A rehabilitation laboratory fits powered hands to people who have lost the left hand below the elbow. It needs a left myoelectric hand prosthesis with five digits, and a stand on which each hand can be shown and tested before it goes to a wearer. The laboratory makes the forearm socket to suit the hand's wrist.

From muscle signals alone the hand must form eight shapes: open, thumb across the palm, three-finger pinch, OK, V, thumb out, fist and point. A grip must stay when the current stops. People will also push the thumb across by hand, which must do no harm. The laboratory's technician must be able to exchange one finger without taking its neighbours off. The hand works indoors, dry and without a glove.

The forearm socket supplies 7.4 V from a 2000 mAh battery and signals from two 5 V skin electrodes. On the bench, both come through a lead with an eight-pin GX16 plug, rated at 5 A a pin.

The maker is a small medical-device workshop with printers, machine tools, sheet-metal work and an electronics bench. Suppliers nearby do moulding, casting, gear cutting, heat treatment, springs and plating.

| Need | Target or limit |
|---|---|
| Yearly volume | 10 |
| Pinch, thumb against two fingertips | 37.5 N |
| Power grip, four fingers | 120 N |
| Load carried at any one tip | 0.25 kg |
| Finger from open to shut, unloaded | 1 s at most |
| Length, wrist face to longest tip, open | 210 mm at most |
| Breadth of the palm without the thumb | 85 mm at most |
| Mass of the hand without its stand | 560 g at most |
| Foot of the stand, with its connector | 75 mm across at most |

**Design reasoning**

**How many motors, and where**

The eight shapes settle the number of drives. Point, V and OK together need a drive each for the index and the middle finger. The thumb must bend, and it must also swing across the palm on a muscle signal. Ring and little finger always move together, so they could share a motor. But a shared drive ties two fingers together: the first to touch the work stops the other, and neither can be exchanged without parting the drive. So every finger gets its own motor, and the hand has six.

The motors could lie in the palm and pull the fingers by cords. Then a transmission crosses each knuckle, and has to be parted and set again whenever a finger is exchanged. I put each gearmotor into its finger's first segment instead. It is 10 mm thick and 37 mm long, and even the little finger's segment, 36.5 mm to its joint, takes it, because the motor starts 5.2 mm below the pivot. The price is a heavier finger. In return, each finger is a module on its own block, held by a tongue and one M3 screw.

Blocks 15 mm wide at a pitch of 18.5 mm make a row of 70.5 mm. The covers round it are 73.6 mm wide.

**A knuckle that holds without current**

A planetary reducer alone could give the ratio, but the work could drive it back, and each digit would need a brake. A worm does both jobs. The motor turns a bevel pair, and this a worm that climbs round a bronze sector fixed in the block. The ratio is 16 × 1.5 × 44 = 1056. At 18,100 rpm the knuckle turns at 103°/s, and its 85° take 0.83 s.

The worm has one start, module 0.5 and a pitch diameter of 6 mm, so its lead angle is 4.8°. It locks while friction in the teeth stays above tan 4.8° × cos 20° = 0.08. Grease and vibration can come near that, so holding has to be tested.

The motor gives 3.7 mN m an ampere. At 1.67 A, with 81% through the gearhead, 92% through the bevels and 35% through the worm, the knuckle gets 1.7 N m. At the 0.6 A that the motor bears for good it gets 0.61 N m. The full current flows for only 0.2 s, in the last squeeze and in backing out of it; between them the worm holds.

In the pinch a fingertip's pad has a lever of 52 mm about the knuckle. The middle joint follows at the same rate and adds its own 34 mm. So 1.7 N m gives 1.7 / 0.086 = 19.8 N a finger, just under 40 N for two. The thumb has to hold 37.5 N at 64 mm, which is 2.4 N m. It can't press that hard itself, but its locked worm has to hold it: 218 N on the sector's teeth, whose strength isn't worked out yet.

The worm is hardened 420 steel in bronze bushes, with a thrust ball bearing for the grip. The sector is phosphor bronze. It is hobbed with a throat, so that its teeth reach round the worm.

**The middle joint**

The shell is 12.8 mm wide and its motor bore 10.4 mm, which leaves 1.2 mm a side: no room for a link. On the palm side a braided cord of 0.9 mm fits. It winds on a drum of the sector and pulls the outer segment round as the knuckle bends; a spring of 0.5 to 2.1 N straightens it. A rigid link could go there too, but it would carry every knock on the back of a fingertip into the gear teeth. With the cord, the tip folds away. The cord passes the joint at about 5.7 mm in the pinch, so it pulls with 19.8 × 34 / 5.7 = 118 N. A full squeeze of the tip with the finger shut about doubles that; the cord breaks at 900 N, but sooner at its knots, which must be pull-tested. A nut under the fingertip sets its length.

**The thumb's swing**

The thumb sits on a cranked carrier that turns 105° between the wrist plate and a bracket under the knuckles. The sixth gearmotor lies across the wrist and drives it by a worm and a brass wheel of 36 teeth. A locking worm drive could break if somebody pushed the thumb, so two disc springs clamp the wheel to its spigot and let it slip at 0.9 N m. That is about 11 N at the thumb's pad, 85 mm out, and above the drive's own peak of 0.62 N m. The pinch acts in the plane of the swing axis, so it doesn't make the clutch slip. Carrying 0.25 kg at 85 mm takes 0.21 N m, and the thumb's own weight about 0.02; the drive gives 0.28 N m for good.

**What carries the grip**

Covers of 1.3 mm plastic shouldn't carry the fingers. An aluminium frame stands on the wrist plate, its two ribs astride the swing motor, and holds the bar with the four finger posts. With the fist shut, 120 N acts about 44 mm in front of the frame's wall, or 5.3 N m. I thicken the wall there from 4 to 6 mm. Counting only this pad, less the holes for the leads and a screw, the stress is 5300 / 116 = 46 MPa, low for 6061-T6 (yield 276 MPa). Ribs inside the palm cover lie on the frame and pass on the work's pressure.

**Ten hands a year**

That is too few for moulds or castings. Metal parts are milled and turned from bar. Shells, tips and covers are printed in ABS, the finger shells lying on their palm side so that the layers run along the finger and bending doesn't pull them apart. Motors, bevels, thrust bearings, pins and standard screws are bought.

**Current and leads**

Six motors at their limits take 5 × 1.67 + 1.33 = 9.7 A, and the logic a little more. Two socket pins a pole carry 10 A only if they share evenly; unless that and the battery's 9.7 A are confirmed, the controller must stagger the squeezes. The wrist header gives each pole four pins of 3 A. Motor leads leave each digit through silicone sleeves and run with slack to the controller behind the frame. There are no encoders in the digits: the controller reads motor current, and metal stops end the travel. Two Hall switches watch the swing.

**Building and mending**

Each digit is built on the bench from its drive housing outward. Swing drive, frame and disc go on the wrist plate, then come the thumb, its bracket, the knuckle bar, the fingers, the controller and the covers. To exchange a finger, the technician takes off the back cover (three screws), pulls one plug, undoes the block's screw and lifts the finger out.

The stand is a turned acetal foot. Its GX16 socket sits in a sunk bay, and three long screws hold the hand.

**Check against the brief**

- Eight shapes: six separate drives can form them; how two muscle signals choose among eight still has to be worked out and tested.
- Pinch: to be tested. In the pinch posture I calculate just under 40 N, a margin of about 5%, and the cord's friction on its pins, which I haven't counted, may use that up; then the 1.67 A limit must rise. With the fingers nearly straight the lever is 110 mm and two give only 31 N. The thumb alone presses with 26 N.
- Power grip: met on the first segments. Even at the middle joint, at most 47 mm from the pivot, 1.7 N m gives 36 N a finger, or 144 N for four. At the fingertips, half shut, four give only about 80 N. If the laboratory measures there, which must be asked, the drives need half as much torque again.
- 0.25 kg at a tip: met for a load on the palm side. An open finger needs 0.27 N m of its lasting 0.61; the thumb's swing is closest. Missed for a load on the back of a fingertip, which folds it, since the cord only pulls. Before release a link that holds this load but yields to a harder knock must replace the cord, and its room in the shell must be checked, unless the laboratory accepts the load on the palm side alone. The model still has the cord.
- Closing time: met by calculation, 0.83 s against 1 s at the motor's free speed; the finger's weight and its spring slow it by a few per cent.
- Length: met, about 187 mm against 210. Breadth: met, 73.6 mm against 85.
- Mass: met by calculation, about 500 g against 560. Hand and stand together are 586 g, of which the stand with its socket is about 85 g.
- Stand: size met. The foot is 64 mm across, and 66.5 mm over the socket, against 75. It needs a bench clamp, not in the model yet: 11 N on the thumb, 100 mm up, tips it with 1.1 N m against its weight's 0.18.
- Grip without current: to be tested, as above; if it slips, the worm needs a smaller lead.
- Thumb pushed by hand: met between the stops, by the clutch; to be tested at the stops, where nothing limits the push and the bracket's peg, whose strength must first be calculated, bears 16 times as much.
- Exchange of a finger: met by the layout.
- Volume: suits the processes; not costed.

Two more weak spots stay open. The controller can't tell the shut stop from the work, so a full squeeze may land on the stop with an estimated 700 N, still to be calculated for the lugs and the sector's screw, and to be tested. The finger drives have no overload clutch, so a heavy pull on a shut finger goes into the teeth; if they can't bear it, a clutch must be added. Nothing is sealed, which limits the hand to dry rooms.

design.py (build123d, millimetres) builds the pieces and their assembly, and ends with product, the parts list, where each made piece names the folder of its shop programs. Its other words: bodies: what moves as one, the first standing still; joins: how the copies of a body hold; joints: a tree, each at 0 in the pose drawn; holds_by: the pair that keeps a setting, or hand, or load; flexible: thin and springy; stops: copies that meet at the end of a range; couples: gears, screws, belts and cables; springs: their two ends; cables: drawn only; order: each copy with the way it comes from, and how far; show: about six seconds of the product at work; yearly: how many are made in a year; spec: the ratings, loads, sizes and flows of such a product; lead: screwed in along its way; drives: what moves each axis; tools: tool points with their payload. Part 1 of 3:

FILE: design.py
"""Left myoelectric hand prosthesis with five digits and six motors, on its test stand, pointing with the index finger.

The palm looks toward -y and the thumb lies toward -x. Each digit is a module: a gearmotor in its first segment turns a
bevel pair and a worm, and the worm climbs round a bronze sector that is fixed in the knuckle block.
"""

import math
from bisect import bisect
from functools import cache
from itertools import accumulate

from build123d import *


# ---- Screws: head diameter, head height, key, pitch, clearance hole, counterbore ----
SCREWS = {1.6: (3, 1.6, 1.5, 0.35, 1.8, 3.4), 2: (3.8, 2, 1.5, 0.4, 2.2, 4.3), 2.5: (4.5, 2.5, 2, 0.45, 2.8, 5), 3: (5.5, 3, 2.5, 0.5, 3.4, 6.2)}
BUTTON_D, BUTTON_H = 5.7, 1.65  # ISO 7380 M3
PAN_D, PAN_H = 3, 1.3  # tapping screw 1.6
WASHER_D, WASHER_BORE, WASHER_T = 7, 3.2, 0.5  # ISO 7089 M3

# ---- Fits, on the diameter, and the inside corners that cutters of 3 and 4 leave ----
RUN, PRESS, GLUE, END_PLAY, LEAD_IN = 0.04, 0.02, 0.05, 0.05, 0.3
MILLED_R, SLOT_R = 1.6, 2.05
FAR = 60  # past any face of a piece

# ---- Silicone sleeves that line the holes for the leads: bore, outside, length; and how much smaller their holes are ----
LEAD_SLEEVE, FRAME_SLEEVE, SLEEVE_GRIP = (1, 1.5, 2), (3.5, 4.5, 6), 0.1  # a motor's plug of 3 x 1.4 passes the frame sleeve

# ---- Stand and wrist ----
STAND_D, STAND_H, STAND_ROUND = 64, 25, 5
NECK_D, NECK_Z, NECK_BORE = 33, 27, 18
STAND_ROOM_D, STAND_ROOM_H = 42, 20
SOCKET_X, SOCKET_Z, SOCKET_WALL, SOCKET_THREAD, SOCKET_HOLE = 2, 10.6, (23, 26), (16, 11.5), 16.2  # sunk panel for a GX16 socket
SOCKET_BAY, SOCKET_BAY_R, SOCKET_BAY_H = (SOCKET_X - 14, SOCKET_X + 14), 3.5, 21.2
SOCKET_WAY = (SOCKET_X - 5, SOCKET_X + 5)  # a groove in the room's roof passes the socket's flange
SOCKET_PINS = [(0, 0), *[(-3.8 * math.sin(math.tau * (k + 0.5) / 7), 3.8 * math.cos(math.tau * (k + 0.5) / 7)) for k in range(7)]]
DISC_Z, DISC_D, DISC_T = 36, 50, 3
DISC_PILOT_D, DISC_PILOT_H = 21, 3
STAND_SCREWS = [(13.4 * math.cos(math.radians(a)), 13.4 * math.sin(math.radians(a))) for a in (0, 120, 240)]  # through stand and disc into the wrist plate
DISC_SCREW, DISC_SCREW_SEAT = (1, -17), 0.4  # keeps the disc on the hand
PLATE_Z, PLATE_T, PLATE_R, PLATE_BLEND = DISC_Z + DISC_T, 6, 22.8, 6.2
PLATE_TOP = PLATE_Z + PLATE_T
PLATE_LOBE = [(0, -PLATE_R), (-31, -22.5, 14), (-30.5, 9.5, 2), (0, 9.5)]
PLATE_PILOT_D, PLATE_PILOT_H = 18, 1.5
HEADER_X, HEADER, HEADER_PIN, WRIST_PLUG_H = -3.4, (4, 12, 2), (0.5, 4, 2.8), 7  # pin header 2 x 6, 2 mm pitch: its bar; a pin's side, length and tail
HEADER_POLES = {"plus": [(-1, y) for y in range(-3, 4, 2)], "minus": [(1, y) for y in range(-3, 4, 2)], "5 V": [(1, -5)], "open signal": [(-1, 5)], "close signal": [(1, 5)]}
HEADER_PINS = sorted(pin for pins in HEADER_POLES.values() for pin in pins)  # the one left out is the key
HEADER_SEAT, HEADER_WELL = (4.2, 14.2), (3.4, 14.2)  # in the wrist plate: for the bar, and over it for the tails and their potting

# ---- Knuckle row: x, palm face, height of the seam between post and block, length of the first segment ----
FINGERS = {"index": (-27.75, -6, 112, 44.5), "middle": (-9.25, -3, 114, 44.5), "ring": (9.25, -4.5, 109.5, 41.5), "little": (27.75, -6, 104.5, 36.5)}
POST_H, POST_BEVEL, WEB_Y, BLOCK_SCREW_SEAT = 10, 2.2, 1, 1.8
BAR_BACK, BAR_BACK_HALF = 10, 22
BAR_SCREWS = [(-18.5, 108), (1, 104.8), (18.5, 102)]
BAR_SEAT = FINGERS["ring"][2] - POST_H

# ---- Palm frame ----
FRAME_BACK = 14
FRAME_RIBS = [(-0.5, 4.5), (12, 17)]
FRAME_MIDDLE = (FRAME_RIBS[0][1] + FRAME_RIBS[1][0]) / 2
FRAME_RIB = [(-8, PLATE_TOP), (-8, 75, 3), (-1, 86, 3), (-1, 100.2), (FRAME_BACK, 100.2), (FRAME_BACK, PLATE_TOP)]
FRAME_WALL = [(-0.5, PLATE_TOP), (17, PLATE_TOP), (17, 88, 3), (25.5, 92, 2), (25.5, 105, 2), (3, 108.5, 3), (-13, 111.5, 3), (-29, 111.5, 2), (-29, 95, 2), (-21, 89.3, 2), (-0.5, 89.3, 2)]
FRAME_LEDGE = (-3.6, 89.3)
FRAME_PAD, FRAME_PAD_R = (-12, 15, 96), 2  # thickens the wall where the knuckle bar bends it: left, right and lower edge
FRAME_WINDOW, FRAME_RIB_HOLES, FRAME_RIB_HOLE_D, FRAME_MOTOR_D = ((FRAME_MIDDLE, 61), 6, 12), [(3.5, 63), (4.5, 79)], 8, 11
FRAME_SCREWS, FRAME_SCREW_SEAT, FRAME_THREAD = [(sum(rib) / 2, y) for y in (-5, 11.7) for rib in FRAME_RIBS], 2.7, 6
FRAME_DOWEL, FRAME_DOWEL_D, FRAME_DOWEL_L, FRAME_DOWEL_HOLE = (FRAME_MIDDLE, 12), 2.5, 6, (2.53, 3)
FRAME_LEAD_HOLE, FRAME_RELIEF = (-4.2, 102.1), (-1.85, 1.45, 0.6)  # the relief under the step of the knuckle bar: from, to, depth
BOARD_SIZE, BOARD_T, BOARD_AT, BOARD_HOLES = (38, 25), 1.2, (-1.7, 16, 82.5), [(16.2, 9.7), (-16.2, -9.7)]
PLUGS = {"little": (-15.5, 1), "ring": (-9.7, 1), "middle": (-3.9, 1), "thumb": (1.9, 1), "sensors": (9, 1), "electrodes": (2.8, 0),  # place along the edge; 1 top, -1 bottom, 0 thumb side
         "swing": (-10.2, -1), "switch": (-4.5, -1), "index": (1.2, -1), "supply": (11.3, -1)}
SENSOR_PLUG_STEP = 2.4  # from one Hall switch's lead to the other's: three contacts of a JST SUR plug
BOARD_POSTS, BOARD_POST_D, BOARD_CORNER = [(BOARD_AT[0] - u, BOARD_AT[2] + v) for u, v in BOARD_HOLES], 4.6, 1

# ---- Covers. Rows: z, left, right, front, back, fullness (back, front), widest line ----
PALM_ROWS = [(39, -25, 25, -25, 25, (2, 2), 0), (47, -25, 25, -24.8, 25, (2, 2), 0), (56, -26, 26.4, -21.5, 25.6, (2.1, 2), 0.3), (64, -27.6, 28.4, -17.8, 26.6, (2.4, 2.1), 0.6),
             (72, -29.8, 30.4, -14.2, 27.8, (2.8, 2.3), 1), (81, -32.4, 32.6, -10.4, 29, (3.3, 2.7), 1.4), (91, -35, 35.2, -6.8, 30.2, (4, 3.3), 1.8), (101, -36.6, 36.7, -4.6, 31, (5, 4), 2),
             (113, -36.8, 36.8, -4.5, 31.7, (6, 4), 2), (133, -36.8, 36.8, -4.5, 31.9, (6, 4), 2), (142, -36.8, 36.8, -4.5, 31.4, (6, 4), 2), (151, -36.8, 36.8, -4.5, 29.6, (6, 4), 2)]
COVER_WALL, COVER_GAP, COVER_BOSS_D = 1.3, 0.3, 8
PALM_EDGE = [(-2.2, 38), (-2.2, 66), (-3, 73), (-1, 77), (-1, BAR_SEAT - COVER_GAP)]
PALM_SCREW, PALM_SCREW_SEAT, PALM_SCREW_WELL = (2, 71), -10.6, 5.8
PALM_RIB_T, PALM_RIB_FROM, PALM_CROSS_RIBS, PALM_FOOT = 2, 62, (78, 86, 93), (19.5, 24.5)  # ribs inside the palm lie on those of the frame, and a foot on its wall
BACK_EDGE = [(10.4, 38), (10.4, 58), (6.9, 84), (6.9, 130), (13, 138), (24, 148), (24, 152)]
BACK_ABOVE_PIVOT = 11
BACK_RIB_T, BACK_RIB_FOOT, BACK_RIB_HEAD = 1.8, [(FAR, 104), (26, 104), (15, 116), (4, 116)], [(4, -14), (22, -1), (FAR, -1)]  # the head from the rim
BACK_SCREWS, BACK_SCREW_SEAT, BACK_SCREW_WELL = [(-25.5, 106.5), (22.3, 97), (FRAME_MIDDLE, 52)], 20.6, 5.4
SWITCH_AT, SWITCH_TURN, SWITCH_TILT = (8.8, -20, 56.3), 20, 22
SWITCH_WINDOW, SWITCH_SLOT, SWITCH_DEPTH = (7, 4.8, 1.5), (5, 2.5), 2.6
SWITCH_BODY, SWITCH_BOSS, SWITCH_TRAVEL = (8.5, 3.7, 3.5), (11.3, 7.1), 2
MOTOR_CAP_D, MOTOR_CAP_X, MOTOR_CAP_R = 15.5, (23.5, 35.3), 2.2
MOTOR_CAP_WALL, MOTOR_CAP_GROOVE, MOTOR_CAP_TAB = 1.6, (2.4, 1.3), (4, 10, 1.2)  # the tab's width, reach and thickness

# ---- Gearing ----
MODULE, PRESSURE_ANGLE, BACKLASH = 0.5, 20, 0.08
WORM_PD, SECTOR_TEETH, SWING_TEETH = 6, 44, 36
LEAD_ANGLE = math.degrees(math.asin(MODULE / WORM_PD))  # 4.8 degrees: the worm locks itself
AXIAL_MODULE = MODULE / math.cos(math.radians(LEAD_ANGLE))
WORM_D, WORM_ROOT, WORM_PITCH = WORM_PD + 2 * MODULE, WORM_PD - 2.5 * MODULE, math.pi * AXIAL_MODULE
WORM_GROOVE = 0.33  # its width at the root
WORM_DROP = (AXIAL_MODULE * SECTOR_TEETH + WORM_PD) / 2
SWING_CENTRES = (AXIAL_MODULE * SWING_TEETH + WORM_PD) / 2
HOB_PD, THROAT_RISE, SECTOR_RIM = 6.6, 0.48, 11.75  # the sector is throated by a hob a tenth larger than the worm: how far its teeth rise at their ends, and the radius of the rim
BEVEL_MODULE, PINION_TEETH, BEVEL_TEETH, BEVEL_FACE, BEVEL_HUB, PINION_BACK = 0.4, 16, 24, 1.7, 4.6, 6.5
BEVEL_RATIO = BEVEL_TEETH / PINION_TEETH
MOTOR_D, MOTOR_L, GEARHEAD_L, NOSE_D, NOSE_L, NOSE_PITCH = 10, 37, 13, 8, 2, 0.5  # the pinion passes the nose's thread, so a motor is changed with it
SHAFT_D, SHAFT_FLAT, SHAFT_L = 2, 0.5, 6.5  # the flat's distance from the axis
GEAR_SEAT_D, GEAR_SEAT_FLAT = 2.5, 0.75  # on the worm

# ---- Knuckle block: the origin is the pivot, z runs up the block and y toward the back of the hand ----
BLOCK_W, BLOCK_FACE, BLOCK_BACK, BLOCK_SEAT = 15, -5, 7.5, -24
BLOCK_BEVEL_Z, BLOCK_STEP, BLOCK_STOP = -8.6, (-1, -3.6), (0.4, 3)  # the stop's face: from and to, along the flank of a lug
BLOCK_CRADLE, BLOCK_SLOT, BLOCK_SLOT_END = 3, 4.05, -14
BLOCK_ROOM_W, BLOCK_ROOM_FLOOR = 10.2, -20.3  # for the worm
BLOCK_ROOM, THUMB_ROOM = [(-3.2, -9), (4.5, -6.9)], [(0, -14), (1.3, -9), (4.5, -6.9)]  # y of each step and its roof; the worm tube meets one when the digit is open
TONGUE, TONGUE_Y, TONGUE_R, TONGUE_H, THUMB_TONGUE_H = (7.4, 6.4), 1.8, 2.2, 8, 2
SECTOR_SCREW, SECTOR_SCREW_HOLE, SECTOR_SCREW_SEAT = (0, -6.6), 2.05, 2.2
SPRING_PIN_D, SECTOR_PIN, SECTOR_PIN_L = 1.5, (5.2, -5.3), 12
SECTOR_T, SECTOR_HUB, SECTOR_ENDS = 4, 2.5, (-20.5, 118.6)  # angles from straight down toward the back
CORD_D, DRUM_R, DRUM_ENDS, DRUM_NOTCH = 0.9, 5, (15, 46), (2.2, 72)  # the cord winds on a drum between these angles from the back; the notch's width and lean
KNOT_HOLE, KNOT_DEPTH, CORD_HOLE, CORD_MOUTH = 2.2, 3.4, 1.1, 1.5
SECTOR_NECK, SECTOR_FLANK_R = [(-0.7, 2.4), (-2.45, 0.5), (-3.3, -3)], 10.4
PIVOT_D, PIVOT_L, PIVOT_BORE = 2.5, 12, 2.49  # the pin is tight in the sector and turns in a bush in each lug
LUG_BUSH_D, LUG_BUSH_FLANGE = 3.5, (4.4, 0.4)

# ---- Drive housing: the origin is the pivot, z runs along the digit and y toward its back ----
MOTOR_Y, MOTOR_Z = 17, -5.2
DIGIT_W, FLANGE_T, FLANGE_FRONT = 14.8, 1.4, 2.6
LUG_R, TUBE_W, SOCKET_W, SECTOR_GAP = 2.5, 9.8, 12.2, 4.2
LUG_FLANK, LUG_NOSE, LUG_NOSE_R = 160, 3.4, 0.3  # where the nose's flank leaves the lug's round, and its length
LUG_RING_R, ARM_DEPTH, ARM_SLOPE = 2.8, 3.9, 18  # the palm half of a lug and the arm behind it bear the stop at full current
SOCKET_FLOOR, SOCKET_FRONT, WORM_MOUTH, TUBE_TOP = -7.3, 3.2, 12.7, -11.4
SECTOR_WAY = [(13.4, MOTOR_Z), (12.2, SOCKET_FLOOR), (11, -9), (9.3, -11.5)]  # the gap's end and floor, in four steps
HOUSING_END, HOUSING_BAY = -5, [(7.4, -ARM_DEPTH, MILLED_R), (7.4, -8.4, 3), (4.4, TUBE_TOP, 3)]  # the bay clears the block's cheeks
HOUSING_SIDE = [*HOUSING_BAY, (HOUSING_END, TUBE_TOP), (HOUSING_END, -19), (WORM_MOUTH, -19), (WORM_MOUTH, SOCKET_FLOOR), (25, SOCKET_FLOOR), (25, FLANGE_T / 2)]
COLLAR_D, COLLAR_TOP, COLLAR_FRONT, COLLAR_WINDOW = SOCKET_W, 5.4, 13.5, (9.2, 3.5)  # the window in the shell: width and sill
LIP_D, LIP_PLAY, SHELL_SHIFT = 14.4, 0.1, 1.4  # the collar's lip hooks over the sill: the shell goes on so far behind its place, and is pushed forward
FLANGE_SCREWS, FLANGE_SCREW_SEAT = [(-3.9, 4.9), (3.9, 4.9)], 5.7
LEAD_HOLES, LEAD_GROOVE, LEAD_D = [(-5.65, 8.5), (5.65, 8.5)], 3.8, 0.9
INDEX_LOOP, INDEX_LOOP_R = (-3.5, 18, 58.5), 3.5  # the slack of the open index's leads hangs under their plug
LEAD_COLOURS = {-1: "#a01c20 plastic", 1: "black plastic"}
CAP_NOTCH, CAP_TAB = (14, 2.1), 1.7
CAP_STUD, CAP_STUD_HOLE, CAP_BARB_W = (12.5, -4.4), (3, 0.9), 1.6
CAP_BARB = [(0, -1.2), (0.8, -1.2), (0.8, -0.7), (0, 1.1)]  # clicks into a hole of the housing
WORM_ROOM_D, WORM_ROOM_END, WORM_SHOULDER = 7.4, -3, 5.9
BUSH_D, BUSH_L, JOURNAL_D = 8, 1.6, 3
SHIM, THRUST_H, THRUST_WASHER_T, THRUST_PLAY = (JOURNAL_D, 6, 0.2), 3.5, 1, 0.2  # DIN 988 shim that sets the bevels' mesh, and thrust ball bearing F3-8M that takes the grip
THRUST_SEAT = WORM_SHOULDER + SHIM[2]
BUSH_SEAT = THRUST_SEAT + THRUST_H
END_BUSH_D, END_BUSH_L, END_BUSH_FLANGE, END_JOURNAL_D = 3.5, 2, (4.6, 0.5), 2
CLIP_T, CLIP_GROOVE = 0.8, (8.4, 0.9)  # DIN 472, 8 mm
WORM_THREAD, WORM_TAPER, WORM_NECK, WORM_FLAT = (-2.45, 4.2), 1.2, 4.6, (12.2, 14.6)

# ---- Shells of the digits ----
SHELL_W, SHELL_PALM, THUMB_PALM, SHELL_FLAT, SHELL_SHOULDER = 12.8, 7.2, 8.6, 7.2, 13.5
SHELL_BASE = [(FLANGE_FRONT, FLANGE_T / 2), (FLANGE_FRONT, 8.6, 5.4), (25, 8.6), (25, FLANGE_T / 2)]
SHELL_BASE_TOP, SHELL_STEP, SHELL_BORE = 7, 1.6, 10.4
SHELL_LOBBY, SHELL_SECTOR_WAY = (12.9, 7.6, 4.6), [(0, 0), (0, 2.8), (4, 3.5), (11, 5), (14, 5), (14, 0)]  # the lobby for the leads: width, front, height
SHELL_CORD_WAY, CORD_WAY_W = [(4, 0), (4, 3.5), (8.4, 7.4), (8.4, 12), (12, 12), (12, 0)], 2.4
GUIDE_PIN, GUIDE_PIN_D, GUIDE_PIN_L = (7.9, 6.9), 1.5, 6  # the cord turns into the shell over this pin
THUMB_CHANNEL, SHELL_LEAD_ROOM = (7.4, 11.4), 1.7  # width and front; the room behind the motor
SHELL_CHANNEL = [(-1.3, 8.4), (1.3, 8.4), (3.9, 11), (3.9, 14), (-3.9, 14), (-3.9, 11)]  # for cord and leads
CAP_WALL, CAP_BEND, CAP_FRONT, CAP_TONGUE, CAP_LOBE = 1.1, (9.4, -7.5), 7.3, -3.6, 2.6
JOINT_Y, JOINT_HUB, JOINT_HUB_CORE, JOINT_DOME, JOINT_NOTCH, JOINT_NOTCH_Y = 15, 4.4, 3.1, 122, 5.6, 12
JOINT_BORE = PIVOT_D + 0.1  # the joint pin turns in the shell
ROLLER_AT, ROLLER_D, ROLLER_L, ROLLER_ROOM_Y = (7.6, -7), 3.6, 5, 10.7
PIN_D, ROLLER_PIN_L, HOOK_PIN_L, JOINT_PIN_L = 1, 8, 6, 16
SPRING_SLOT, SPRING_FLOOR, SPRING_D = 2.7, (0.2, 1.75), 2.3  # the slot's floor in the fork and in the shell
SPRING_ROOT, SPRING_TIP = (5, 4.2), (1.6, 23)  # the hooks' pins from the middle joint, as (y, z)
SPRING_WIRE, SPRING_COILS, SPRING_FREE = 0.3, 48, 18.2  # free length inside the hooks; it pulls with 0.5 N open and 2.1 N shut
FORK_ROWS = [(-8, -8.3, 8.3, -7.8, 7.8, 5), (0, -8.3, 8.3, -7.8, 7.8, 5), (5, -8.3, 8.3, -7.6, 7.8, (4, 5)), (8, -7.9, 7.9, -7.2, 7.4, (3.4, 5)), (10.4, -7.3, 7.3, -7, 7, (3, 5))]
FORK_R, FORK_SEAM, FORK_HOOD, FORK_WALL, FORK_THROAT, FORK_GAP = 6.6, 10.4, 4.5, -2.4, 10.4, 5.9
FORK_DISH = (6.2, 0.3)  # round the joint pin in each cheek: diameter and depth
CORD_PIN, CORD_PIN_D = (-4, 6.2), 2
CORD_Y, CORD_BEND, CORD_GROOVE_W = -1.4, 12, 1.4  # the cord runs on behind the pin and up a groove of the tenon
STUD_D, STUD_L, STUD_FLATS, STUD_TRAVEL, STUD_NUT = 2.5, 6, (1.9, 4), 1.4, (5, 1.25)  # its knot sits on a hollow stud, which a nut sets so far either way: 15 degrees of the joint
TENON_W, TENON_Y, TENON_END, TENON_ROOT, TENON_TAPER = 6, (-4.8, 3.2), 24.5, (7, 9.4), (2.8, 21)  # a gusset roots it in the throat
HAUNCH_FRONT = -1.6  # behind the tip's screws, two haunches spread the tenon's root as wide as the throat
STUD_Z = TENON_END - STUD_FLATS[1] + STUD_TRAVEL
TIP_ROWS = [(10.4, -7.2, 7.2, -7, 7, (2.9, 5), -2), (16, -6.7, 6.7, -6.9, 6.3, (2.7, 5), -2.4), (22, -6.25, 6.25, -6.8, 5.3, (2.5, 5), -2.8), (28, -6.1, 6.1, -6.8, 4, (2.4, 4.5), -3), (40.5, -6.15, 6.15, -6.6, 2.4, (2.4, 4), -3)]
TIP_SCREWS, TIP_SCREW_SEAT, TIP_SCREW_END, TIP_PILOT = [(-3.1, 13.6), (-3.1, 19.2)], -4.9, 4, 1.3
NAIL_R, NAIL_AT, NAIL_SLOPE = 6.5, (0.1, 35.3), 15
TIP_DOME, THUMB_DOME, TIP_SLOT_BACK = 6, 6.5, 5.5
THUMB_ELBOW, THUMB_BEND, THUMB_BLEND = (8.2, 36.2), 17, (0.7, 3)  # the blend at its root: how far it stands out, and its length
THUMB_TIP_ROWS = [(0, -7.4, 7.4, -7.3, 7.8, (3.2, 4), 0), (6, -7.4, 7.4, -6.9, 7, (3.2, 4), 0), (15, -7, 7, -6.1, 5.9, (3, 4), -0.5), (26, -6.8, 6.8, -5.2, 4.8, (2.8, 4), -0.8), (39, -6.9, 6.9, -4.2, 4, (2.6, 3), -0.3)]
THUMB_NAIL_AT, THUMB_CHEEK_AT, THUMB_CHEEK_R, THUMB_CHEEK_T = (2.2, 34), (0, 2), 6.6, 1.2
THUMB_TENON = (9, 9, 10)

# ---- Thumb swing: the origin is the middle of the wheel and z runs up the swing axis ----
SWING_X, SWING_Y, SWING_TILT, SWING_WORM_Z = -17, -8, 8, PLATE_TOP + 5.2
SWING_Z = SWING_WORM_Z + SWING_CENTRES * math.sin(math.radians(SWING_TILT))
SWING_WORM_Y = SWING_Y + SWING_CENTRES * math.cos(math.radians(SWING_TILT))
SWING_WHEEL_T, SWING_RECESS = 4.5, (11, 2)
SWING_BOX_X, SWING_BOX_HALF, SWING_BOX_R = (-29, -6), 5.2, 3
SWING_WINDOW, SWING_WINDOW_BACK, SWING_SILL, SWING_ROOM_D = (-23.7, -12), 2.5, 2, 7.4
SWING_BUSH_SEAT, SWING_WALL = -25.6, (-11.7, -9.3)
SWING_BUSH, SWING_JOURNAL_D = (5.5, 2.4, 6.6, 0.5), 4  # at the motor end: diameter, length, flange diameter and thickness
SWING_EAR, SWING_SCREWS, SWING_KEY = [(-19, 8), (-19, 12, 1), (-17, 14, 1), (-6, 14), (-6, 8)], [(-16, 11.5), (-11, 11.5)], (14, 4, 1)
SWING_EAR_T, SWING_KEY_PLAY, SWING_THREAD, SWING_SHOULDER_D = 3, 0.08, (-2.15, 4.4), 5.6
SWING_WORM_START, SWING_WORM_SOCKET, SWING_WORM_PILOT, SHAFT_PLAY = -7.4, 3.1, (1.5, 4), 0.1  # the motor's shaft floats in a socket with a flat, and gives only torque
SWING_BOSS_D, SWING_BOSS_TOP = 14, -5.15
PIVOT_BUSH = (5, 3.3, 7, 0.9)  # diameter, length, flange diameter and thickness
SPIGOT_FLANGE, SPIGOT_TOP, SPIGOT_SEAT, SPIGOT_SHOULDER, SPIGOT_END = (14, 3.6), (4, 7.8), 5, -4.2, -8.4
SPIGOT_PIN_Z, SPIGOT_PITCH, SWING_WHEEL_BORE = 5.7, 0.5, SPIGOT_SEAT + 0.03
DISC_SPRING, CLUTCH_GAP = (10, 5.2, 0.5, 0.25), 1.06  # DIN 2093 A 10: outside, bore, thickness, cone; two nested press with 650 N in this gap
THUMB_PIVOT, THUMB_TILT = (-20, 29), 12
CARRIER_W, CARRIER_BACK, CARRIER_TOP, CARRIER_FOOT = 15.5, -30, (41, 45.2), (10, 8.3)
CARRIER_KNEE, CARRIER_KNEE_D, CARRIER_TOE, CARRIER_HEEL, CARRIER_REACH = 10.4, 9, (-4, 6.6), (5.2, 12, 3), -12
GUARD_T, GUARD_CHAMFER = 1.7, 0.5
GUARD = [(-12.6, 25.3, 3.5), (9.4, 30.4, 0.6), (10, 27.6, 0.6), (7.6, 27, 1.6), (8.1, 24, 1.5), (0.4, 11.4, 2), (-11, 8.9, 3.5), (-14, 21, 3)]
GUARD_HOLES, GUARD_HOLE_D = [(-8.5, 21.4), (-7.4, 16.2), (0.9, 23.4), (2, 18.2)], 2.5
THUMB_LEAD_Y = 8.1
SWING_STOP_R, SWING_STOP, SWING_PEG, SWING_GROOVE = 5.3, (310, 330), (2.6, 2.9), (3.1, 2.2)  # a peg of the bracket in a groove of the carrier: angles; width and height; width and depth
MAGNET_R, MAGNET_ANGLE, MAGNET = 5.4, 42, (2, 1)
BRACKET_X, BRACKET_ROUNDS, BRACKET_FRONT, BRACKET_TOP, BRACKET_UNDER = (-27.5, -6.5), (7, 3), -8, 101.8, 46.4
BRACKET_STEP = (-22.5, 3, 1.5)  # on top, toward the thumb: x, y and depth
BRACKET_SCREWS, BRACKET_THREAD = [(SWING_X + side * 8.2, 99.3) for side in (-1, 1)], 5
SENSOR, SENSOR_X, SENSOR_Y, SENSOR_SLOT = (4, 3, 1.5), 4, 3.7, (4.2, 0.4)  # the slot's width and where it begins
BRACKET_KEY, BRACKET_RELIEF_D, BRACKET_LIFT = (8, 2, 100), 2.1, 2  # the key's width, length and top; it drops so far onto the sill of a window in the frame
PIVOT_SCREW, PIVOT_SCREW_KEY, PIVOT_JOURNAL_L = (4, 0.5, 4.4), (2, 2), 4.2  # thread, pitch and length; its shoulder sets the carrier's end play
SENSOR_LEADS = [(SWING_X + side * 2.7, 97.1) for side in (-1, 1)]  # through that window

KNUCKLE_RANGE, THUMB_RANGE, SWING_RANGE, JOINT_LAG = (9, 94), (30, 102), (-10, 95), 1  # the cord bends the middle joint as far as the knuckle, less the lag
STOP_PLAY = 0.2  # degrees; with no encoders, each motor runs until a stop or the work stalls it
PINCH, POWER_GRIP, FINGER_PAD, THUMB_PAD, PALM_PAD = 37.5, 120, (0, -6.6, 34), (0, -4.4, 32), (17, -7.3, 88)  # the rated forces in newtons, and where they press
FLEXION = {"index": 9, "middle": 92, "ring": 92, "little": 92, "thumb": 102}


# ======== Sketches and features ========

def outline(*corners):
    """A closed outline through (u, v) or (u, v, corner radius)."""
    points = [c[:2] for c in corners]
    turning = sum(a[0] * b[1] - a[1] * b[0] for a, b in zip(points, points[1:] + points[:1]))
    with BuildSketch() as flat:
        Polygon(*(points if turning > 0 else points[::-1]), align=None)
        for u, v, radius in (c for c in corners if len(c) == 3):
            fillet(flat.vertices().sort_by_distance((u, v, 0))[0], radius)
    return flat.sketch


def oblong(u0, u1, v0, v1, radius=0):
    """A rectangle by its edges."""
    with BuildSketch() as flat:
        with Locations(((u0 + u1) / 2, (v0 + v1) / 2)):
            RectangleRounded(abs(u1 - u0), abs(v1 - v0), radius) if radius else Rectangle(abs(u1 - u0), abs(v1 - v0))
    return flat.sketch


def centred(length, width, radius=0):
    return oblong(-length / 2, length / 2, -width / 2, width / 2, radius)


def discs(d, *centres):
    with BuildSketch() as flat:
        with Locations(*(centres or [(0, 0)])):
            Circle(d / 2)
    return flat.sketch


def hexagon(flats):
    with BuildSketch() as flat:
        RegularPolygon(flats / 2, 6, major_radius=False)
    return flat.sketch


def arc_slot(radius, width, first, last):
    """A slot round the origin, between the angles of its two end centres."""
    with BuildSketch() as flat:
        with BuildLine(mode=Mode.PRIVATE):
            middle = CenterArc((0, 0), radius, first, last - first)
        SlotArc(middle, width)
    return flat.sketch


def digit_section(width, front, flat=None):
    """Round about the motor on the back and square, or narrowing to a flat, toward the palm."""
    half = width / 2
    palm = [(half, SHELL_SHOULDER), (flat / 2, front)] if flat else [(half, front)]
    with BuildSketch() as section:
        with BuildLine():
            Polyline((half, MOTOR_Y), *palm, *[(-x, y) for x, y in palm[::-1]], (-half, MOTOR_Y))
            ThreePointArc((-half, MOTOR_Y), (0, MOTOR_Y + half), (half, MOTOR_Y))
        make_face()
    return section.sketch


def along_x(sketch, x0, x1, mode=Mode.ADD):
    """Extrudes a sketch drawn as (y, z)."""
    extrude(Plane.YZ.offset(x0) * sketch, x1 - x0, dir=(1, 0, 0), mode=mode)


def along_y(sketch, y0, y1, mode=Mode.ADD):
    """Extrudes a sketch drawn as (x, z)."""
    extrude(Plane.XZ.offset(-y0) * sketch, y1 - y0, dir=(0, 1, 0), mode=mode)


def along_z(sketch, z0, z1, mode=Mode.ADD, on=Location()):
    plane = Plane(on).offset(z0)
    extrude(plane * sketch, z1 - z0, dir=plane.z_dir, mode=mode)


def turned(*profile, mode=Mode.ADD, on=Location()):
    """Revolves (radius, z) about z."""
    revolve(on * (Plane.XZ * outline(*profile)), Axis(on.position, Plane(on).z_dir), mode=mode)


def solid_of(outside):
    """Revolves an outside line that runs from one end face to the other."""
    turned((0, outside[0][1]), *outside, (0, outside[-1][1]))


def bore(at, way, *steps, on=Location()):
    """A hole from a point: each step is (diameter, depth)."""
    mouth = on * Location(Plane(at, z_dir=way))
    for d, depth in steps:
        along_z(discs(d), 0, depth, Mode.SUBTRACT, mouth)


def tapped(size, depth):
    """The steps of a blind thread: the tap drill goes three pitches further."""
    pitch = SCREWS[size][3]
    return (size, depth), (size - pitch, depth + 3 * pitch)


def sunk(size, seat, depth):
    """The steps of a counterbored clearance hole."""
    return (SCREWS[size][5], seat), (SCREWS[size][4], depth)


def sleeve_hole(sleeve):
    return sleeve[1] - SLEEVE_GRIP


def polar(radius, angle):
    return radius * math.cos(math.radians(angle)), radius * math.sin(math.radians(angle))


UP, DOWN, FORWARD, BACKWARD, LEFT, RIGHT = (0, 0, 1), (0, 0, -1), (0, -1, 0), (0, 1, 0), (-1, 0, 0), (1, 0, 0)
CUT, KEEP = Mode.SUBTRACT, Mode.INTERSECT


# ======== Sculpted bodies ========

def section(z, x0, x1, y0, y1, n, mid):
    """A full oval at height z, widest at y = mid. n: 2 is an ellipse and 6 nearly square; (back, front) if they differ."""
    x, half, edges = (x0 + x1) / 2, (x1 - x0) / 2, []
    for high, power in zip((y1 - mid, y0 - mid), n):
        turns = [k * math.pi / 400 for k in range(401)]
        fine = [Vector(x + half * math.copysign(abs(math.cos(t)) ** (2 / power), math.cos(t)), mid + high * (math.sin(t) ** (2 / power) if 0 < k < 400 else 0), z) for k, t in enumerate(turns)]
        run = [0, *accumulate((b - a).length for a, b in zip(fine, fine[1:]))]
        spots = [(bisect(run, s := run[-1] * k / 16) - 1, s) for k in range(1, 16)]
        points = [fine[0], *(fine[i] + (fine[i + 1] - fine[i]) * ((s - run[i]) / (run[i + 1] - run[i])) for i, s in spots), fine[-1]]
        ways = [Vector(0, math.copysign(run[-1] / 16, way * high), 0) for way in (1, -1)]
        edges.append(Edge.make_spline(points, ways, parameters=list(range(17)), scale=False))
    return Wire(edges)


def evened(rows, count):
    """Rows at even steps, on curves that pass through the given ones and never overshoot them."""
    flat = [(*r[:5], *r[5], r[6]) for r in rows]
    steps = [math.hypot(b[0] - a[0], max(abs(v - u) for u, v in zip(a[1:5], b[1:5]))) for a, b in zip(flat, flat[1:])]
    rates = [[(v - u) / h for u, v in zip(a, b)] for a, b, h in zip(flat, flat[1:], steps)]
    slopes = [rates[0], *([2 * p * q / (p + q) if p * q > 0 else 0 for p, q in zip(a, b)] for a, b in zip(rates, rates[1:])), rates[-1]]
    for i in range(count):
        s, k = i * sum(steps) / (count - 1), 0
        while k < len(steps) - 1 and s > steps[k]:
            s, k = s - steps[k], k + 1
        t, h = s / steps[k], steps[k]
        r = [(1 + 2 * t) * (1 - t) ** 2 * a + t * (1 - t) ** 2 * h * p + t * t * (3 - 2 * t) * b + t * t * (t - 1) * h * q for a, b, p, q in zip(flat[k], flat[k + 1], slopes[k], slopes[k + 1])]
        yield (*r[:5], (r[5], r[6]), r[7])


def body(rows, wall=0, dome=0, count=16):
    """A smooth solid along z through rows (z, x0, x1, y0, y1, n, mid). With wall: the room inside it. dome: the depth over which the far end closes."""
    rows = [(*r[:5], r[5] if isinstance(r[5], tuple) else (r[5], r[5]), r[6] if len(r) > 6 else (r[3] + r[4]) / 2) for r in rows]
    if wall:
        near = [(rows[max(k - 1, 0)], rows[min(k + 1, len(rows) - 1)]) for k in range(len(rows))]
        rows = [(r[0], *(r[i] + wall * math.hypot(1, (b[i] - a[i]) / (b[0] - a[0])) * (1 if i % 2 else -1) for i in range(1, 5)), *r[5:]) for r, (a, b) in zip(rows, near)]
        rows = [(rows[0][0] - 1, *rows[0][1:]), *rows[1:-1], (rows[-1][0] + 1, *rows[-1][1:])]
    if dome:
        z, x0, x1, y0, y1, n, mid = rows.pop()
        rows += [(z - dome * (1 - math.sqrt(1 - f * f)), x0 * f, x1 * f, mid + (y0 - mid) * f ** 0.7, mid + (y1 - mid) * f ** 0.7, n, mid) for f in (1, 0.97, 0.87, 0.7, 0.5, 0.3, 0.12)]
    return Solid.make_loft([section(*r) for r in evened(rows, count)])


@cache
def palm_skin(wall=0):
    return body(PALM_ROWS, wall, count=20)


# ======== Frames of the thumb and the fingers ========

SWING = Pos(SWING_X, SWING_Y, SWING_Z) * Rot(-SWING_TILT, 0, 0)
THUMB_BLOCK = Location(Plane((THUMB_PIVOT[0], 0, THUMB_PIVOT[1]), x_dir=BACKWARD, z_dir=(-math.cos(math.radians(THUMB_TILT)), 0, -math.sin(math.radians(THUMB_TILT)))))
THUMB_TIP = Pos(0, *THUMB_ELBOW) * Rot(THUMB_BEND, 0, 0) * Pos(0, (THUMB_PALM + MOTOR_Y + SHELL_W / 2) / 2 - THUMB_ELBOW[0], 0)
SWITCH = Pos(*SWITCH_AT) * Rot(0, 0, SWITCH_TURN) * Rot(90 - SWITCH_TILT, 0, 0)  # z points out of the palm
CORD_NUT = Pos(0, CORD_Y, TENON_END) * Rot(0, 0, 90)
WRIST_HEADER = Pos(HEADER_X, 0, PLATE_Z - PLATE_PILOT_H)
BOARD = Location(Plane(BOARD_AT, x_dir=LEFT, z_dir=BACKWARD))
KNUCKLE = {name: Pos(x, face - BLOCK_FACE, seam - BLOCK_SEAT) for name, (x, face, seam, _) in FINGERS.items()} | {"thumb": SWING * THUMB_BLOCK}
DIGIT = {name: KNUCKLE[name] * Rot(angle, 0, 0) for name, angle in FLEXION.items()}
JOINT = {name: DIGIT[name] * Pos(0, JOINT_Y, length) for name, (*_, length) in FINGERS.items()}
OUTER = {name: JOINT[name] * Rot(FLEXION[name] - JOINT_LAG, 0, 0) for name in FINGERS}


def point(frame, *xyz):
    return (frame * Pos(*xyz)).position


def heading(frame, way):
    return point(frame, *way) - frame.position


def on_carrier(y, z):
    """A point of the thumb block's side view, as (x, z) of the carrier."""
    spot = point(THUMB_BLOCK, 0, y, z)
    return spot.X, spot.Z


def tongue(play=0):
    width, depth = TONGUE
    return oblong(-(width + play) / 2, (width + play) / 2, TONGUE_Y - depth / 2, TONGUE_Y + depth / 2 + play, TONGUE_R - 2 * play)


def block_plan(back):
    half = BLOCK_W / 2
    return outline((-half, back), (-half, BLOCK_FACE + POST_BEVEL), (POST_BEVEL - half, BLOCK_FACE), (half - POST_BEVEL, BLOCK_FACE), (half, BLOCK_FACE + POST_BEVEL), (half, back))


# ======== Stand, wrist and frame ========

STAND_OUTSIDE = [(STAND_D / 2 - 0.5, 0), (STAND_D / 2, 0.5), (STAND_D / 2, STAND_H - 1, STAND_ROUND), (NECK_D / 2, NECK_Z), (NECK_D / 2, DISC_Z)]
STAND_SEAT = [(DISC_PILOT_D / 2 + LEAD_IN, DISC_Z), (DISC_PILOT_D / 2, DISC_Z - LEAD_IN), (DISC_PILOT_D / 2, DISC_Z - DISC_PILOT_H - 0.5), (NECK_BORE / 2, DISC_Z - DISC_PILOT_H - 0.5)]
STAND_ROOM = [(NECK_BORE / 2, STAND_ROOM_H), (STAND_ROOM_D / 2, STAND_ROOM_H), (STAND_ROOM_D / 2, 0)]


@cache
def make_stand():
    with BuildPart() as stand:
        turned(*STAND_OUTSIDE, *STAND_SEAT, *STAND_ROOM)
        for x, y in STAND_SCREWS:
            bore((x, y, DISC_Z), DOWN, (SCREWS[3][4], FAR))
        along_z(oblong(*SOCKET_BAY, 0, SOCKET_WALL[0], SOCKET_BAY_R), 0, STAND_ROOM_H, CUT)
        along_z(oblong(*SOCKET_WAY, 0, SOCKET_WALL[0], SOCKET_BAY_R), 0, SOCKET_BAY_H, CUT)
        along_z(oblong(*SOCKET_BAY, SOCKET_WALL[1], FAR, SOCKET_BAY_R), 0, SOCKET_BAY_H, CUT)
        bore((SOCKET_X, SOCKET_WALL[1], SOCKET_Z), FORWARD, (SOCKET_HOLE, SOCKET_WALL[1] - SOCKET_WALL[0] + 1))
    return stand.part


DISC_FOOT, DISC_PILOT_R = DISC_Z - DISC_PILOT_H, DISC_PILOT_D / 2 - 0.05
DISC_OUTSIDE = [(DISC_PILOT_R - LEAD_IN, DISC_FOOT), (DISC_PILOT_R, DISC_FOOT + LEAD_IN), (DISC_PILOT_R, DISC_Z), (DISC_D / 2 - LEAD_IN, DISC_Z), (DISC_D / 2, DISC_Z + LEAD_IN), (DISC_D / 2, PLATE_Z)]
DISC_BORE = [(PLATE_PILOT_D / 2 + LEAD_IN, PLATE_Z), (PLATE_PILOT_D / 2, PLATE_Z - LEAD_IN), (PLATE_PILOT_D / 2, DISC_FOOT)]


@cache
def make_wrist_disc():
    with BuildPart() as disc:
        turned(*DISC_OUTSIDE, *DISC_BORE)
        for x, y in STAND_SCREWS:
            bore((x, y, PLATE_Z), DOWN, (SCREWS[3][4], DISC_T))
        bore((*DISC_SCREW, PLATE_Z), DOWN, (2.5, DISC_T))
    return disc.part


def swing_key(play=0):
    length, width, _ = SWING_KEY
    middle = sum(SWING_BOX_X) / 2
    return oblong(middle - length / 2 - 2 * play, middle + length / 2 + 2 * play, SWING_WORM_Y - (width + play) / 2, SWING_WORM_Y + (width + play) / 2, 1.8)


@cache
def make_wrist_plate():
    with BuildPart() as plate:
        with BuildSketch(Plane.XY.offset(PLATE_Z)) as plan:
            Circle(PLATE_R)
            add(outline(*PLATE_LOBE))
            fillet(plan.vertices().sort_by_distance((-PLATE_R, PLATE_LOBE[-1][1], 0))[0], PLATE_BLEND)
        extrude(amount=PLATE_T)
        along_z(discs(PLATE_PILOT_D - RUN), PLATE_Z - PLATE_PILOT_H, PLATE_Z)
        seat = point(SWING, 0, 0, SWING_BOSS_TOP)
        along_z(discs(SWING_BOSS_D, (seat.X, seat.Y)), PLATE_TOP, SWING_Z)
        along_z(discs(2 * SWING_BOSS_D), SWING_BOSS_TOP, FAR, CUT, SWING * Pos(0, -SWING_BOSS_D / 3, 0))
        bore((0, 0, SWING_BOSS_TOP), DOWN, (PIVOT_BUSH[0], FAR), on=SWING)
        along_z(swing_key(SWING_KEY_PLAY), PLATE_TOP - SWING_KEY[2] - 0.2, PLATE_TOP, CUT)
        for x, y in STAND_SCREWS:
            bore((x, y, PLATE_TOP), DOWN, (3, PLATE_T))
        for x, y in FRAME_SCREWS:
            bore((x, y, PLATE_Z - PLATE_PILOT_H), UP, *sunk(2.5, PLATE_PILOT_H + FRAME_SCREW_SEAT, FAR))
        for x, y in SWING_SCREWS:
            bore((x, y, PLATE_TOP), DOWN, (2, PLATE_T))
        bore((*DISC_SCREW, PLATE_TOP), DOWN, *sunk(2.5, DISC_SCREW_SEAT, PLATE_T))
        bore((*FRAME_DOWEL, PLATE_TOP), DOWN, (FRAME_DOWEL_D - PRESS, PLATE_T))
        along_z(centred(*HEADER_SEAT, MILLED_R), 0, HEADER[2], CUT, WRIST_HEADER)
        along_z(centred(*HEADER_WELL, MILLED_R), 0, FAR, CUT, WRIST_HEADER)
    return plate.part


BRACKET_SILL = SWING_Z + BRACKET_UNDER / math.cos(math.radians(SWING_TILT)) - (BAR_BACK + BRACKET_KEY[1] - SWING_Y) * math.tan(math.radians(SWING_TILT))


@cache
def make_palm_frame():
    """A back wall with two ribs that straddle the swing motor and carry the knuckle bar."""
    start, end, depth = FRAME_RELIEF
    (window_x, window_z), window_w, window_h = FRAME_WINDOW
    with BuildPart() as frame:
        for x0, x1 in FRAME_RIBS:
            along_x(outline(*FRAME_RIB), x0, x1)
        along_x(oblong(FRAME_RIB[3][0], BAR_BACK, FRAME_LEDGE[1], FRAME_RIB[3][1]), FRAME_LEDGE[0], FRAME_RIBS[0][0])
        along_y(outline((start, FAR + BAR_SEAT), (start, BAR_SEAT - depth), (end, BAR_SEAT - depth), (end, BAR_SEAT), (FAR, BAR_SEAT), (FAR, FAR + BAR_SEAT)), -FAR, BAR_BACK, CUT)
        along_y(outline(*FRAME_WALL), BAR_BACK, FRAME_BACK)
        along_y(discs(BOARD_POST_D, *BOARD_POSTS), FRAME_BACK, BOARD_AT[1])
        along_y(outline(*FRAME_WALL) & oblong(*FRAME_PAD, FAR + BAR_SEAT, FRAME_PAD_R), FRAME_BACK, BOARD_AT[1])
        along_y(oblong(window_x - window_w / 2, window_x + window_w / 2, window_z - window_h / 2, window_z + window_h / 2, 2.5), BAR_BACK, FRAME_BACK, CUT)
        along_x(discs(FRAME_RIB_HOLE_D, *FRAME_RIB_HOLES), -FAR, FAR, CUT)
        along_x(discs(FRAME_MOTOR_D, (SWING_WORM_Y, SWING_WORM_Z)), -FAR, FAR, CUT)
        along_x(oblong(SWING_WORM_Y - FRAME_MOTOR_D / 2, SWING_WORM_Y + FRAME_MOTOR_D / 2, PLATE_Z, SWING_WORM_Z), -FAR, FAR, CUT)
        for x, y in FRAME_SCREWS:
            bore((x, y, PLATE_TOP), UP, *tapped(2.5, FRAME_THREAD))
        bore((*FRAME_DOWEL, PLATE_TOP), UP, FRAME_DOWEL_HOLE)
        bore((PALM_SCREW[0], FRAME_RIB[0][0], PALM_SCREW[1]), BACKWARD, *tapped(2.5, 6.5))
        for size, places in ((2.5, BAR_SCREWS), (2, BRACKET_SCREWS)):
            for x, z in places:
                bore((x, BOARD_AT[1], z), FORWARD, *sunk(size, BOARD_AT[1] - FRAME_BACK + size, BOARD_AT[1] - BAR_BACK))
        for x, z in BACK_SCREWS:
            bore((x, FRAME_BACK, z), FORWARD, (2.5, FRAME_BACK - BAR_BACK))
        for x, z in BOARD_POSTS:
            bore((x, BOARD_AT[1], z), FORWARD, *tapped(2, 4))
        along_y(discs(sleeve_hole(FRAME_SLEEVE), FRAME_LEAD_HOLE), BAR_BACK, BOARD_AT[1], CUT)
        half = (BRACKET_KEY[0] + RUN) / 2
        along_y(oblong(SWING_X - half, SWING_X + half, BRACKET_SILL, BRACKET_KEY[2] + BRACKET_LIFT + SLOT_R, MILLED_R), BAR_BACK, FRAME_BACK, CUT)
    return frame.part

@cache
def make_knuckle_bar():
    posts = list(FINGERS.values())
    with BuildPart() as bar:
        for name, (x, face, seam, _) in FINGERS.items():
            along_z(block_plan(BLOCK_BACK), BLOCK_SEAT - POST_H, BLOCK_SEAT, on=KNUCKLE[name])
            along_y(oblong(max(x - BLOCK_W / 2, -BAR_BACK_HALF), min(x + BLOCK_W / 2, BAR_BACK_HALF), seam - POST_H, seam), WEB_Y, BAR_BACK)
        for (x0, _, seam0, _), (x1, _, seam1, _) in zip(posts, posts[1:]):
            along_y(oblong(x0 + BLOCK_W / 2, x1 - BLOCK_W / 2, BAR_SEAT if x1 > 0 else max(seam0, seam1) - POST_H, min(seam0, seam1) - 0.5), WEB_Y, BAR_BACK)
        for name, (x, face, seam, _) in FINGERS.items():
            along_z(tongue(0.1), BLOCK_SEAT - TONGUE_H - 0.5, BLOCK_SEAT, CUT, KNUCKLE[name])
            bore((x, face, seam - POST_H / 2), BACKWARD, *sunk(3, BLOCK_SCREW_SEAT, 5))
        for x, z in BAR_SCREWS:
            bore((x, BAR_BACK, z), FORWARD, *tapped(2.5, 5.5))
    return bar.part


@cache
def make_pivot_bracket():
    """Holds the top of the thumb carrier; its underside has the peg that stops the swing, and slots for the two Hall sensors."""
    (width, start), (key_w, key_l, key_top), (step_x, step_y, step) = SENSOR_SLOT, BRACKET_KEY, BRACKET_STEP
    with BuildPart() as bracket:
        along_z(outline((BRACKET_X[0], BAR_BACK), *[(x, BRACKET_FRONT, radius) for x, radius in zip(BRACKET_X, BRACKET_ROUNDS)], (BRACKET_X[1], BAR_BACK)), BRACKET_TOP - 8, BRACKET_TOP)
        along_z(oblong(SWING_X - key_w / 2, SWING_X + key_w / 2, BAR_BACK, BAR_BACK + key_l), BRACKET_TOP - 8, key_top)
        along_z(discs(BRACKET_RELIEF_D, *[(SWING_X + side * (key_w + BRACKET_RELIEF_D) / 2, BAR_BACK) for side in (-1, 1)]), 0, BRACKET_TOP, CUT)
        along_z(oblong(-FAR, step_x, -FAR, step_y, SLOT_R), BRACKET_TOP - step, BRACKET_TOP, CUT)
        along_z(discs(FAR), 0, BRACKET_UNDER, CUT, SWING)
        for side in (-1, 1):
            along_z(oblong(side * SENSOR_X - width / 2, side * SENSOR_X + width / 2, start, FAR, MILLED_R), BRACKET_UNDER, BRACKET_UNDER + SENSOR[2] + 0.1, CUT, SWING)
        along_z(arc_slot(SWING_STOP_R, SWING_PEG[0], *SWING_STOP), BRACKET_UNDER - SWING_PEG[1], BRACKET_UNDER, on=SWING)
        bore((0, 0, BRACKET_UNDER), UP, (PIVOT_SCREW[0], FAR), on=SWING)
        for x, z in BRACKET_SCREWS:
            bore((x, BAR_BACK, z), FORWARD, *tapped(2, BRACKET_THREAD))
    return bracket.part


def pivot_screw_outside():
    """The journal, and over its shoulder at z = 0 the thread."""
    journal, thread_r, top = (JOURNAL_D - 0.01) / 2, PIVOT_SCREW[0] / 2, PIVOT_SCREW[2]
    return [(journal - LEAD_IN, -PIVOT_JOURNAL_L), (journal, LEAD_IN - PIVOT_JOURNAL_L), (journal, 0), (thread_r, 0), (thread_r, top)]


@cache
def make_pivot_screw():
    (flats, depth), top = PIVOT_SCREW_KEY, PIVOT_SCREW[2]
    with BuildPart() as screw:
        solid_of(pivot_screw_outside())
        bore((0, 0, top), DOWN, (flats - 0.05, depth + 0.5))
        cut_key(flats, top, depth)
    return screw.part


# ======== Gears ========

def tooth_flank(module, teeth, backlash, helix=0, shift=0):
    """(radius, half angle) along a tooth, from the root to the tip, as cut by a hob that stands so much further out."""
    pitch = module * teeth / 2 / math.cos(math.radians(helix))
    pressure = math.radians(PRESSURE_ANGLE)
    base = pitch * math.cos(pressure)
    involute = lambda r: math.tan(a := math.acos(min(base / r, 1))) - a
    half = math.pi / teeth / 2 + (shift * math.tan(pressure) - backlash / 2) / pitch + involute(pitch)
    return [(r + shift, math.degrees(half - involute(r + shift))) for r in (pitch - 1.25 * module, pitch, pitch + module)]


def gear_wire(flank, teeth, z, turn):
    spot = lambda r, a: Vector(*polar(r, a + turn), z)
    edges = []
    for k in range(teeth):
        at, following = k * 360 / teeth, (k + 1) * 360 / teeth
        rising, falling = [spot(r, at - a) for r, a in flank], [spot(r, at + a) for r, a in flank[::-1]]
        edges += [Edge.make_three_point_arc(*rising), Edge.make_line(rising[-1], falling[0]), Edge.make_three_point_arc(*falling), Edge.make_line(falling[-1], spot(flank[0][0], following - flank[0][1]))]
    return Wire(edges)


def throat(z):
    """How far the sector's teeth rise round the worm, so far from its middle plane."""
    return min(z * z / HOB_PD, THROAT_RISE)


def worm_wheel(teeth, width, throated=False):
    """Right-hand helical teeth about z, with a tooth on +x half way up."""
    twist = math.degrees(math.tan(math.radians(LEAD_ANGLE)) / (AXIAL_MODULE * teeth / 2))
    levels = [(k * width / 4, throat(k * width / 4)) for k in range(-2, 3)] if throated else [(-width / 2, 0), (width / 2, 0)]
    return Solid.make_loft([gear_wire(tooth_flank(MODULE, teeth, BACKLASH, LEAD_ANGLE, shift), teeth, z, z * twist) for z, shift in levels], ruled=not throated)


def cut_worm(z0, z1):
    """Cuts the right-hand groove from a shaft along z; it passes z = 0 on the -y side."""
    depth = (WORM_D - WORM_ROOT) / 2 + 0.15
    mouth = WORM_GROOVE / 2 + depth * math.tan(math.radians(PRESSURE_ANGLE))
    groove = Plane.XZ * outline((WORM_ROOT / 2, -WORM_GROOVE / 2), (WORM_ROOT / 2 + depth, -mouth), (WORM_ROOT / 2 + depth, mouth), (WORM_ROOT / 2, WORM_GROOVE / 2))
    one_turn = Solid.sweep(groove.face(), Edge.make_helix(WORM_PITCH, WORM_PITCH, WORM_PD / 2), is_frenet=True)
    for k in range(math.floor(z0 / WORM_PITCH - 0.7), math.ceil(z1 / WORM_PITCH + 0.2)):
        add(Pos(0, 0, (k + 0.25) * WORM_PITCH) * one_turn, mode=CUT)


def on_drum(angle, off=CORD_D / 2, back=0):
    """(y, z) of a point off the drum, or further back along its tangent."""
    (y, z), (u, v) = polar(DRUM_R + off, angle), polar(back, angle - 90)
    return y + u, z + v


CORD_KNOT = on_drum(DRUM_ENDS[0], CORD_HOLE / 2 + 0.05, KNOT_DEPTH)


def in_sector(y, z):
    return -z, y


@cache
def make_worm_sector():
    """Cut from a whole wheel whose axis is z: +x points down the block and +y toward the back of the hand."""
    (first, last), (start, end), (width, lean) = SECTOR_ENDS, DRUM_ENDS, DRUM_NOTCH
    seat = Vector(on_drum(start, width / 2))
    wall = seat + Vector(polar(width / 2, lean - 90))
    notch = [(0, 0), seat, wall, wall + Vector(polar(DRUM_R, lean)), on_drum(end, DRUM_R)]
    with BuildPart() as sector:
        add(worm_wheel(SECTOR_TEETH, SECTOR_T, throated=True))
        with BuildSketch(Plane.XY.offset(-SECTOR_T)):
            add(outline(*[in_sector(*corner) for corner in (on_drum(end, 0), *SECTOR_NECK)], polar(SECTOR_FLANK_R, first), *[polar(FAR, a) for a in (first, (first + last) / 2, last)], polar(SECTOR_FLANK_R, last)))
            add(outline(*[in_sector(*tuple(corner)[:2]) for corner in notch]) - discs(2 * DRUM_R), mode=CUT)
            add(discs(width - 0.01, in_sector(seat.X, seat.Y)), mode=CUT)
            Circle(SECTOR_HUB)
            Circle(SECTOR_RIM, mode=KEEP)
        extrude(amount=2 * SECTOR_T, mode=KEEP)
        for d, at in ((PIVOT_BORE, (0, 0)), (SECTOR_SCREW_HOLE, SECTOR_SCREW), (SPRING_PIN_D, SECTOR_PIN), (KNOT_HOLE, CORD_KNOT)):
            along_z(discs(d, in_sector(*at)), -SECTOR_T, SECTOR_T, CUT)
        bore((*in_sector(*CORD_KNOT), 0), (*in_sector(*polar(1, start + 90)), 0), (CORD_HOLE, KNOT_DEPTH))
    return sector.part


def knuckle_worm_outside():
    """From the end that carries the bevel gear: its seat, the main journal, the thrust shoulder, the thread and the end journal."""
    (z0, z1), neck, end, main = WORM_THREAD, WORM_NECK / 2, (END_JOURNAL_D - RUN) / 2, (JOURNAL_D - RUN) / 2
    start, shoulder, (seat, tip) = WORM_ROOM_END - END_BUSH_L + 0.1, WORM_SHOULDER, WORM_FLAT
    return [(GEAR_SEAT_D / 2 - 0.2, tip), (GEAR_SEAT_D / 2, tip - 0.2), (GEAR_SEAT_D / 2, seat), (main, seat), (main, shoulder), (neck, shoulder), (neck, z1),
            (WORM_D / 2, z1 - WORM_TAPER), (WORM_D / 2, z0), (end, z0), (end, start + LEAD_IN), (end - LEAD_IN, start)]


@cache
def make_knuckle_worm():
    """Along z, which is the housing's y; the bevel gear sits on the flat."""
    with BuildPart() as worm:
        solid_of(knuckle_worm_outside())
        cut_worm(*WORM_THREAD)
        along_z(oblong(GEAR_SEAT_FLAT, FAR, -FAR, FAR), WORM_FLAT[0], FAR, CUT)
    return worm.part


def swing_worm_outside():
    """From the thumb side: a journal and its shoulder, the thread, its relief, and the shoulder and journal at the motor end."""
    (z0, z1), neck, main, hub = SWING_THREAD, WORM_NECK / 2, (JOURNAL_D - RUN) / 2, (SWING_JOURNAL_D - RUN) / 2
    shoulder, face = SWING_X - SWING_BUSH_SEAT - END_PLAY, SWING_X - SWING_WALL[0] + SWING_BUSH[3] + END_PLAY
    tip, collar = shoulder + BUSH_L + 1, face + SWING_BUSH[3]
    return [(main - LEAD_IN, tip), (main, tip - LEAD_IN), (main, shoulder), (neck, shoulder), (neck, z1), (WORM_D / 2, z1 - WORM_TAPER), (WORM_D / 2, z0), (neck, z0), (neck, collar),
            (SWING_SHOULDER_D / 2, collar), (SWING_SHOULDER_D / 2, face), (hub, face), (hub, SWING_WORM_START + LEAD_IN), (hub - LEAD_IN, SWING_WORM_START)]


def flatted(d, flat):
    """A bore with a flat on +x."""
    return discs(d) & oblong(-FAR, flat, -FAR, FAR)


SWING_PILOT_X = (SHAFT_FLAT - SHAFT_D / 2) / 2


@cache
def make_swing_worm():
    """Along z from the motor toward the thumb side; z = 0 lies opposite the wheel's axis."""
    with BuildPart() as worm:
        solid_of(swing_worm_outside())
        cut_worm(*SWING_THREAD)
        solid_of(swing_worm_outside()[-5:])
        along_z(flatted(SHAFT_D + SHAFT_PLAY, SHAFT_FLAT + SHAFT_PLAY / 2), SWING_WORM_START, SWING_WORM_START + SWING_WORM_SOCKET, CUT)
        bore((SWING_PILOT_X, 0, SWING_WORM_START), UP, SWING_WORM_PILOT)
    return worm.part


@cache
def make_swing_wheel():
    with BuildPart() as wheel:
        add(worm_wheel(SWING_TEETH, SWING_WHEEL_T))
        bore((0, 0, -SWING_WHEEL_T / 2), UP, (SWING_RECESS[0], SWING_RECESS[1]), (SWING_WHEEL_BORE, FAR))
    return wheel.part
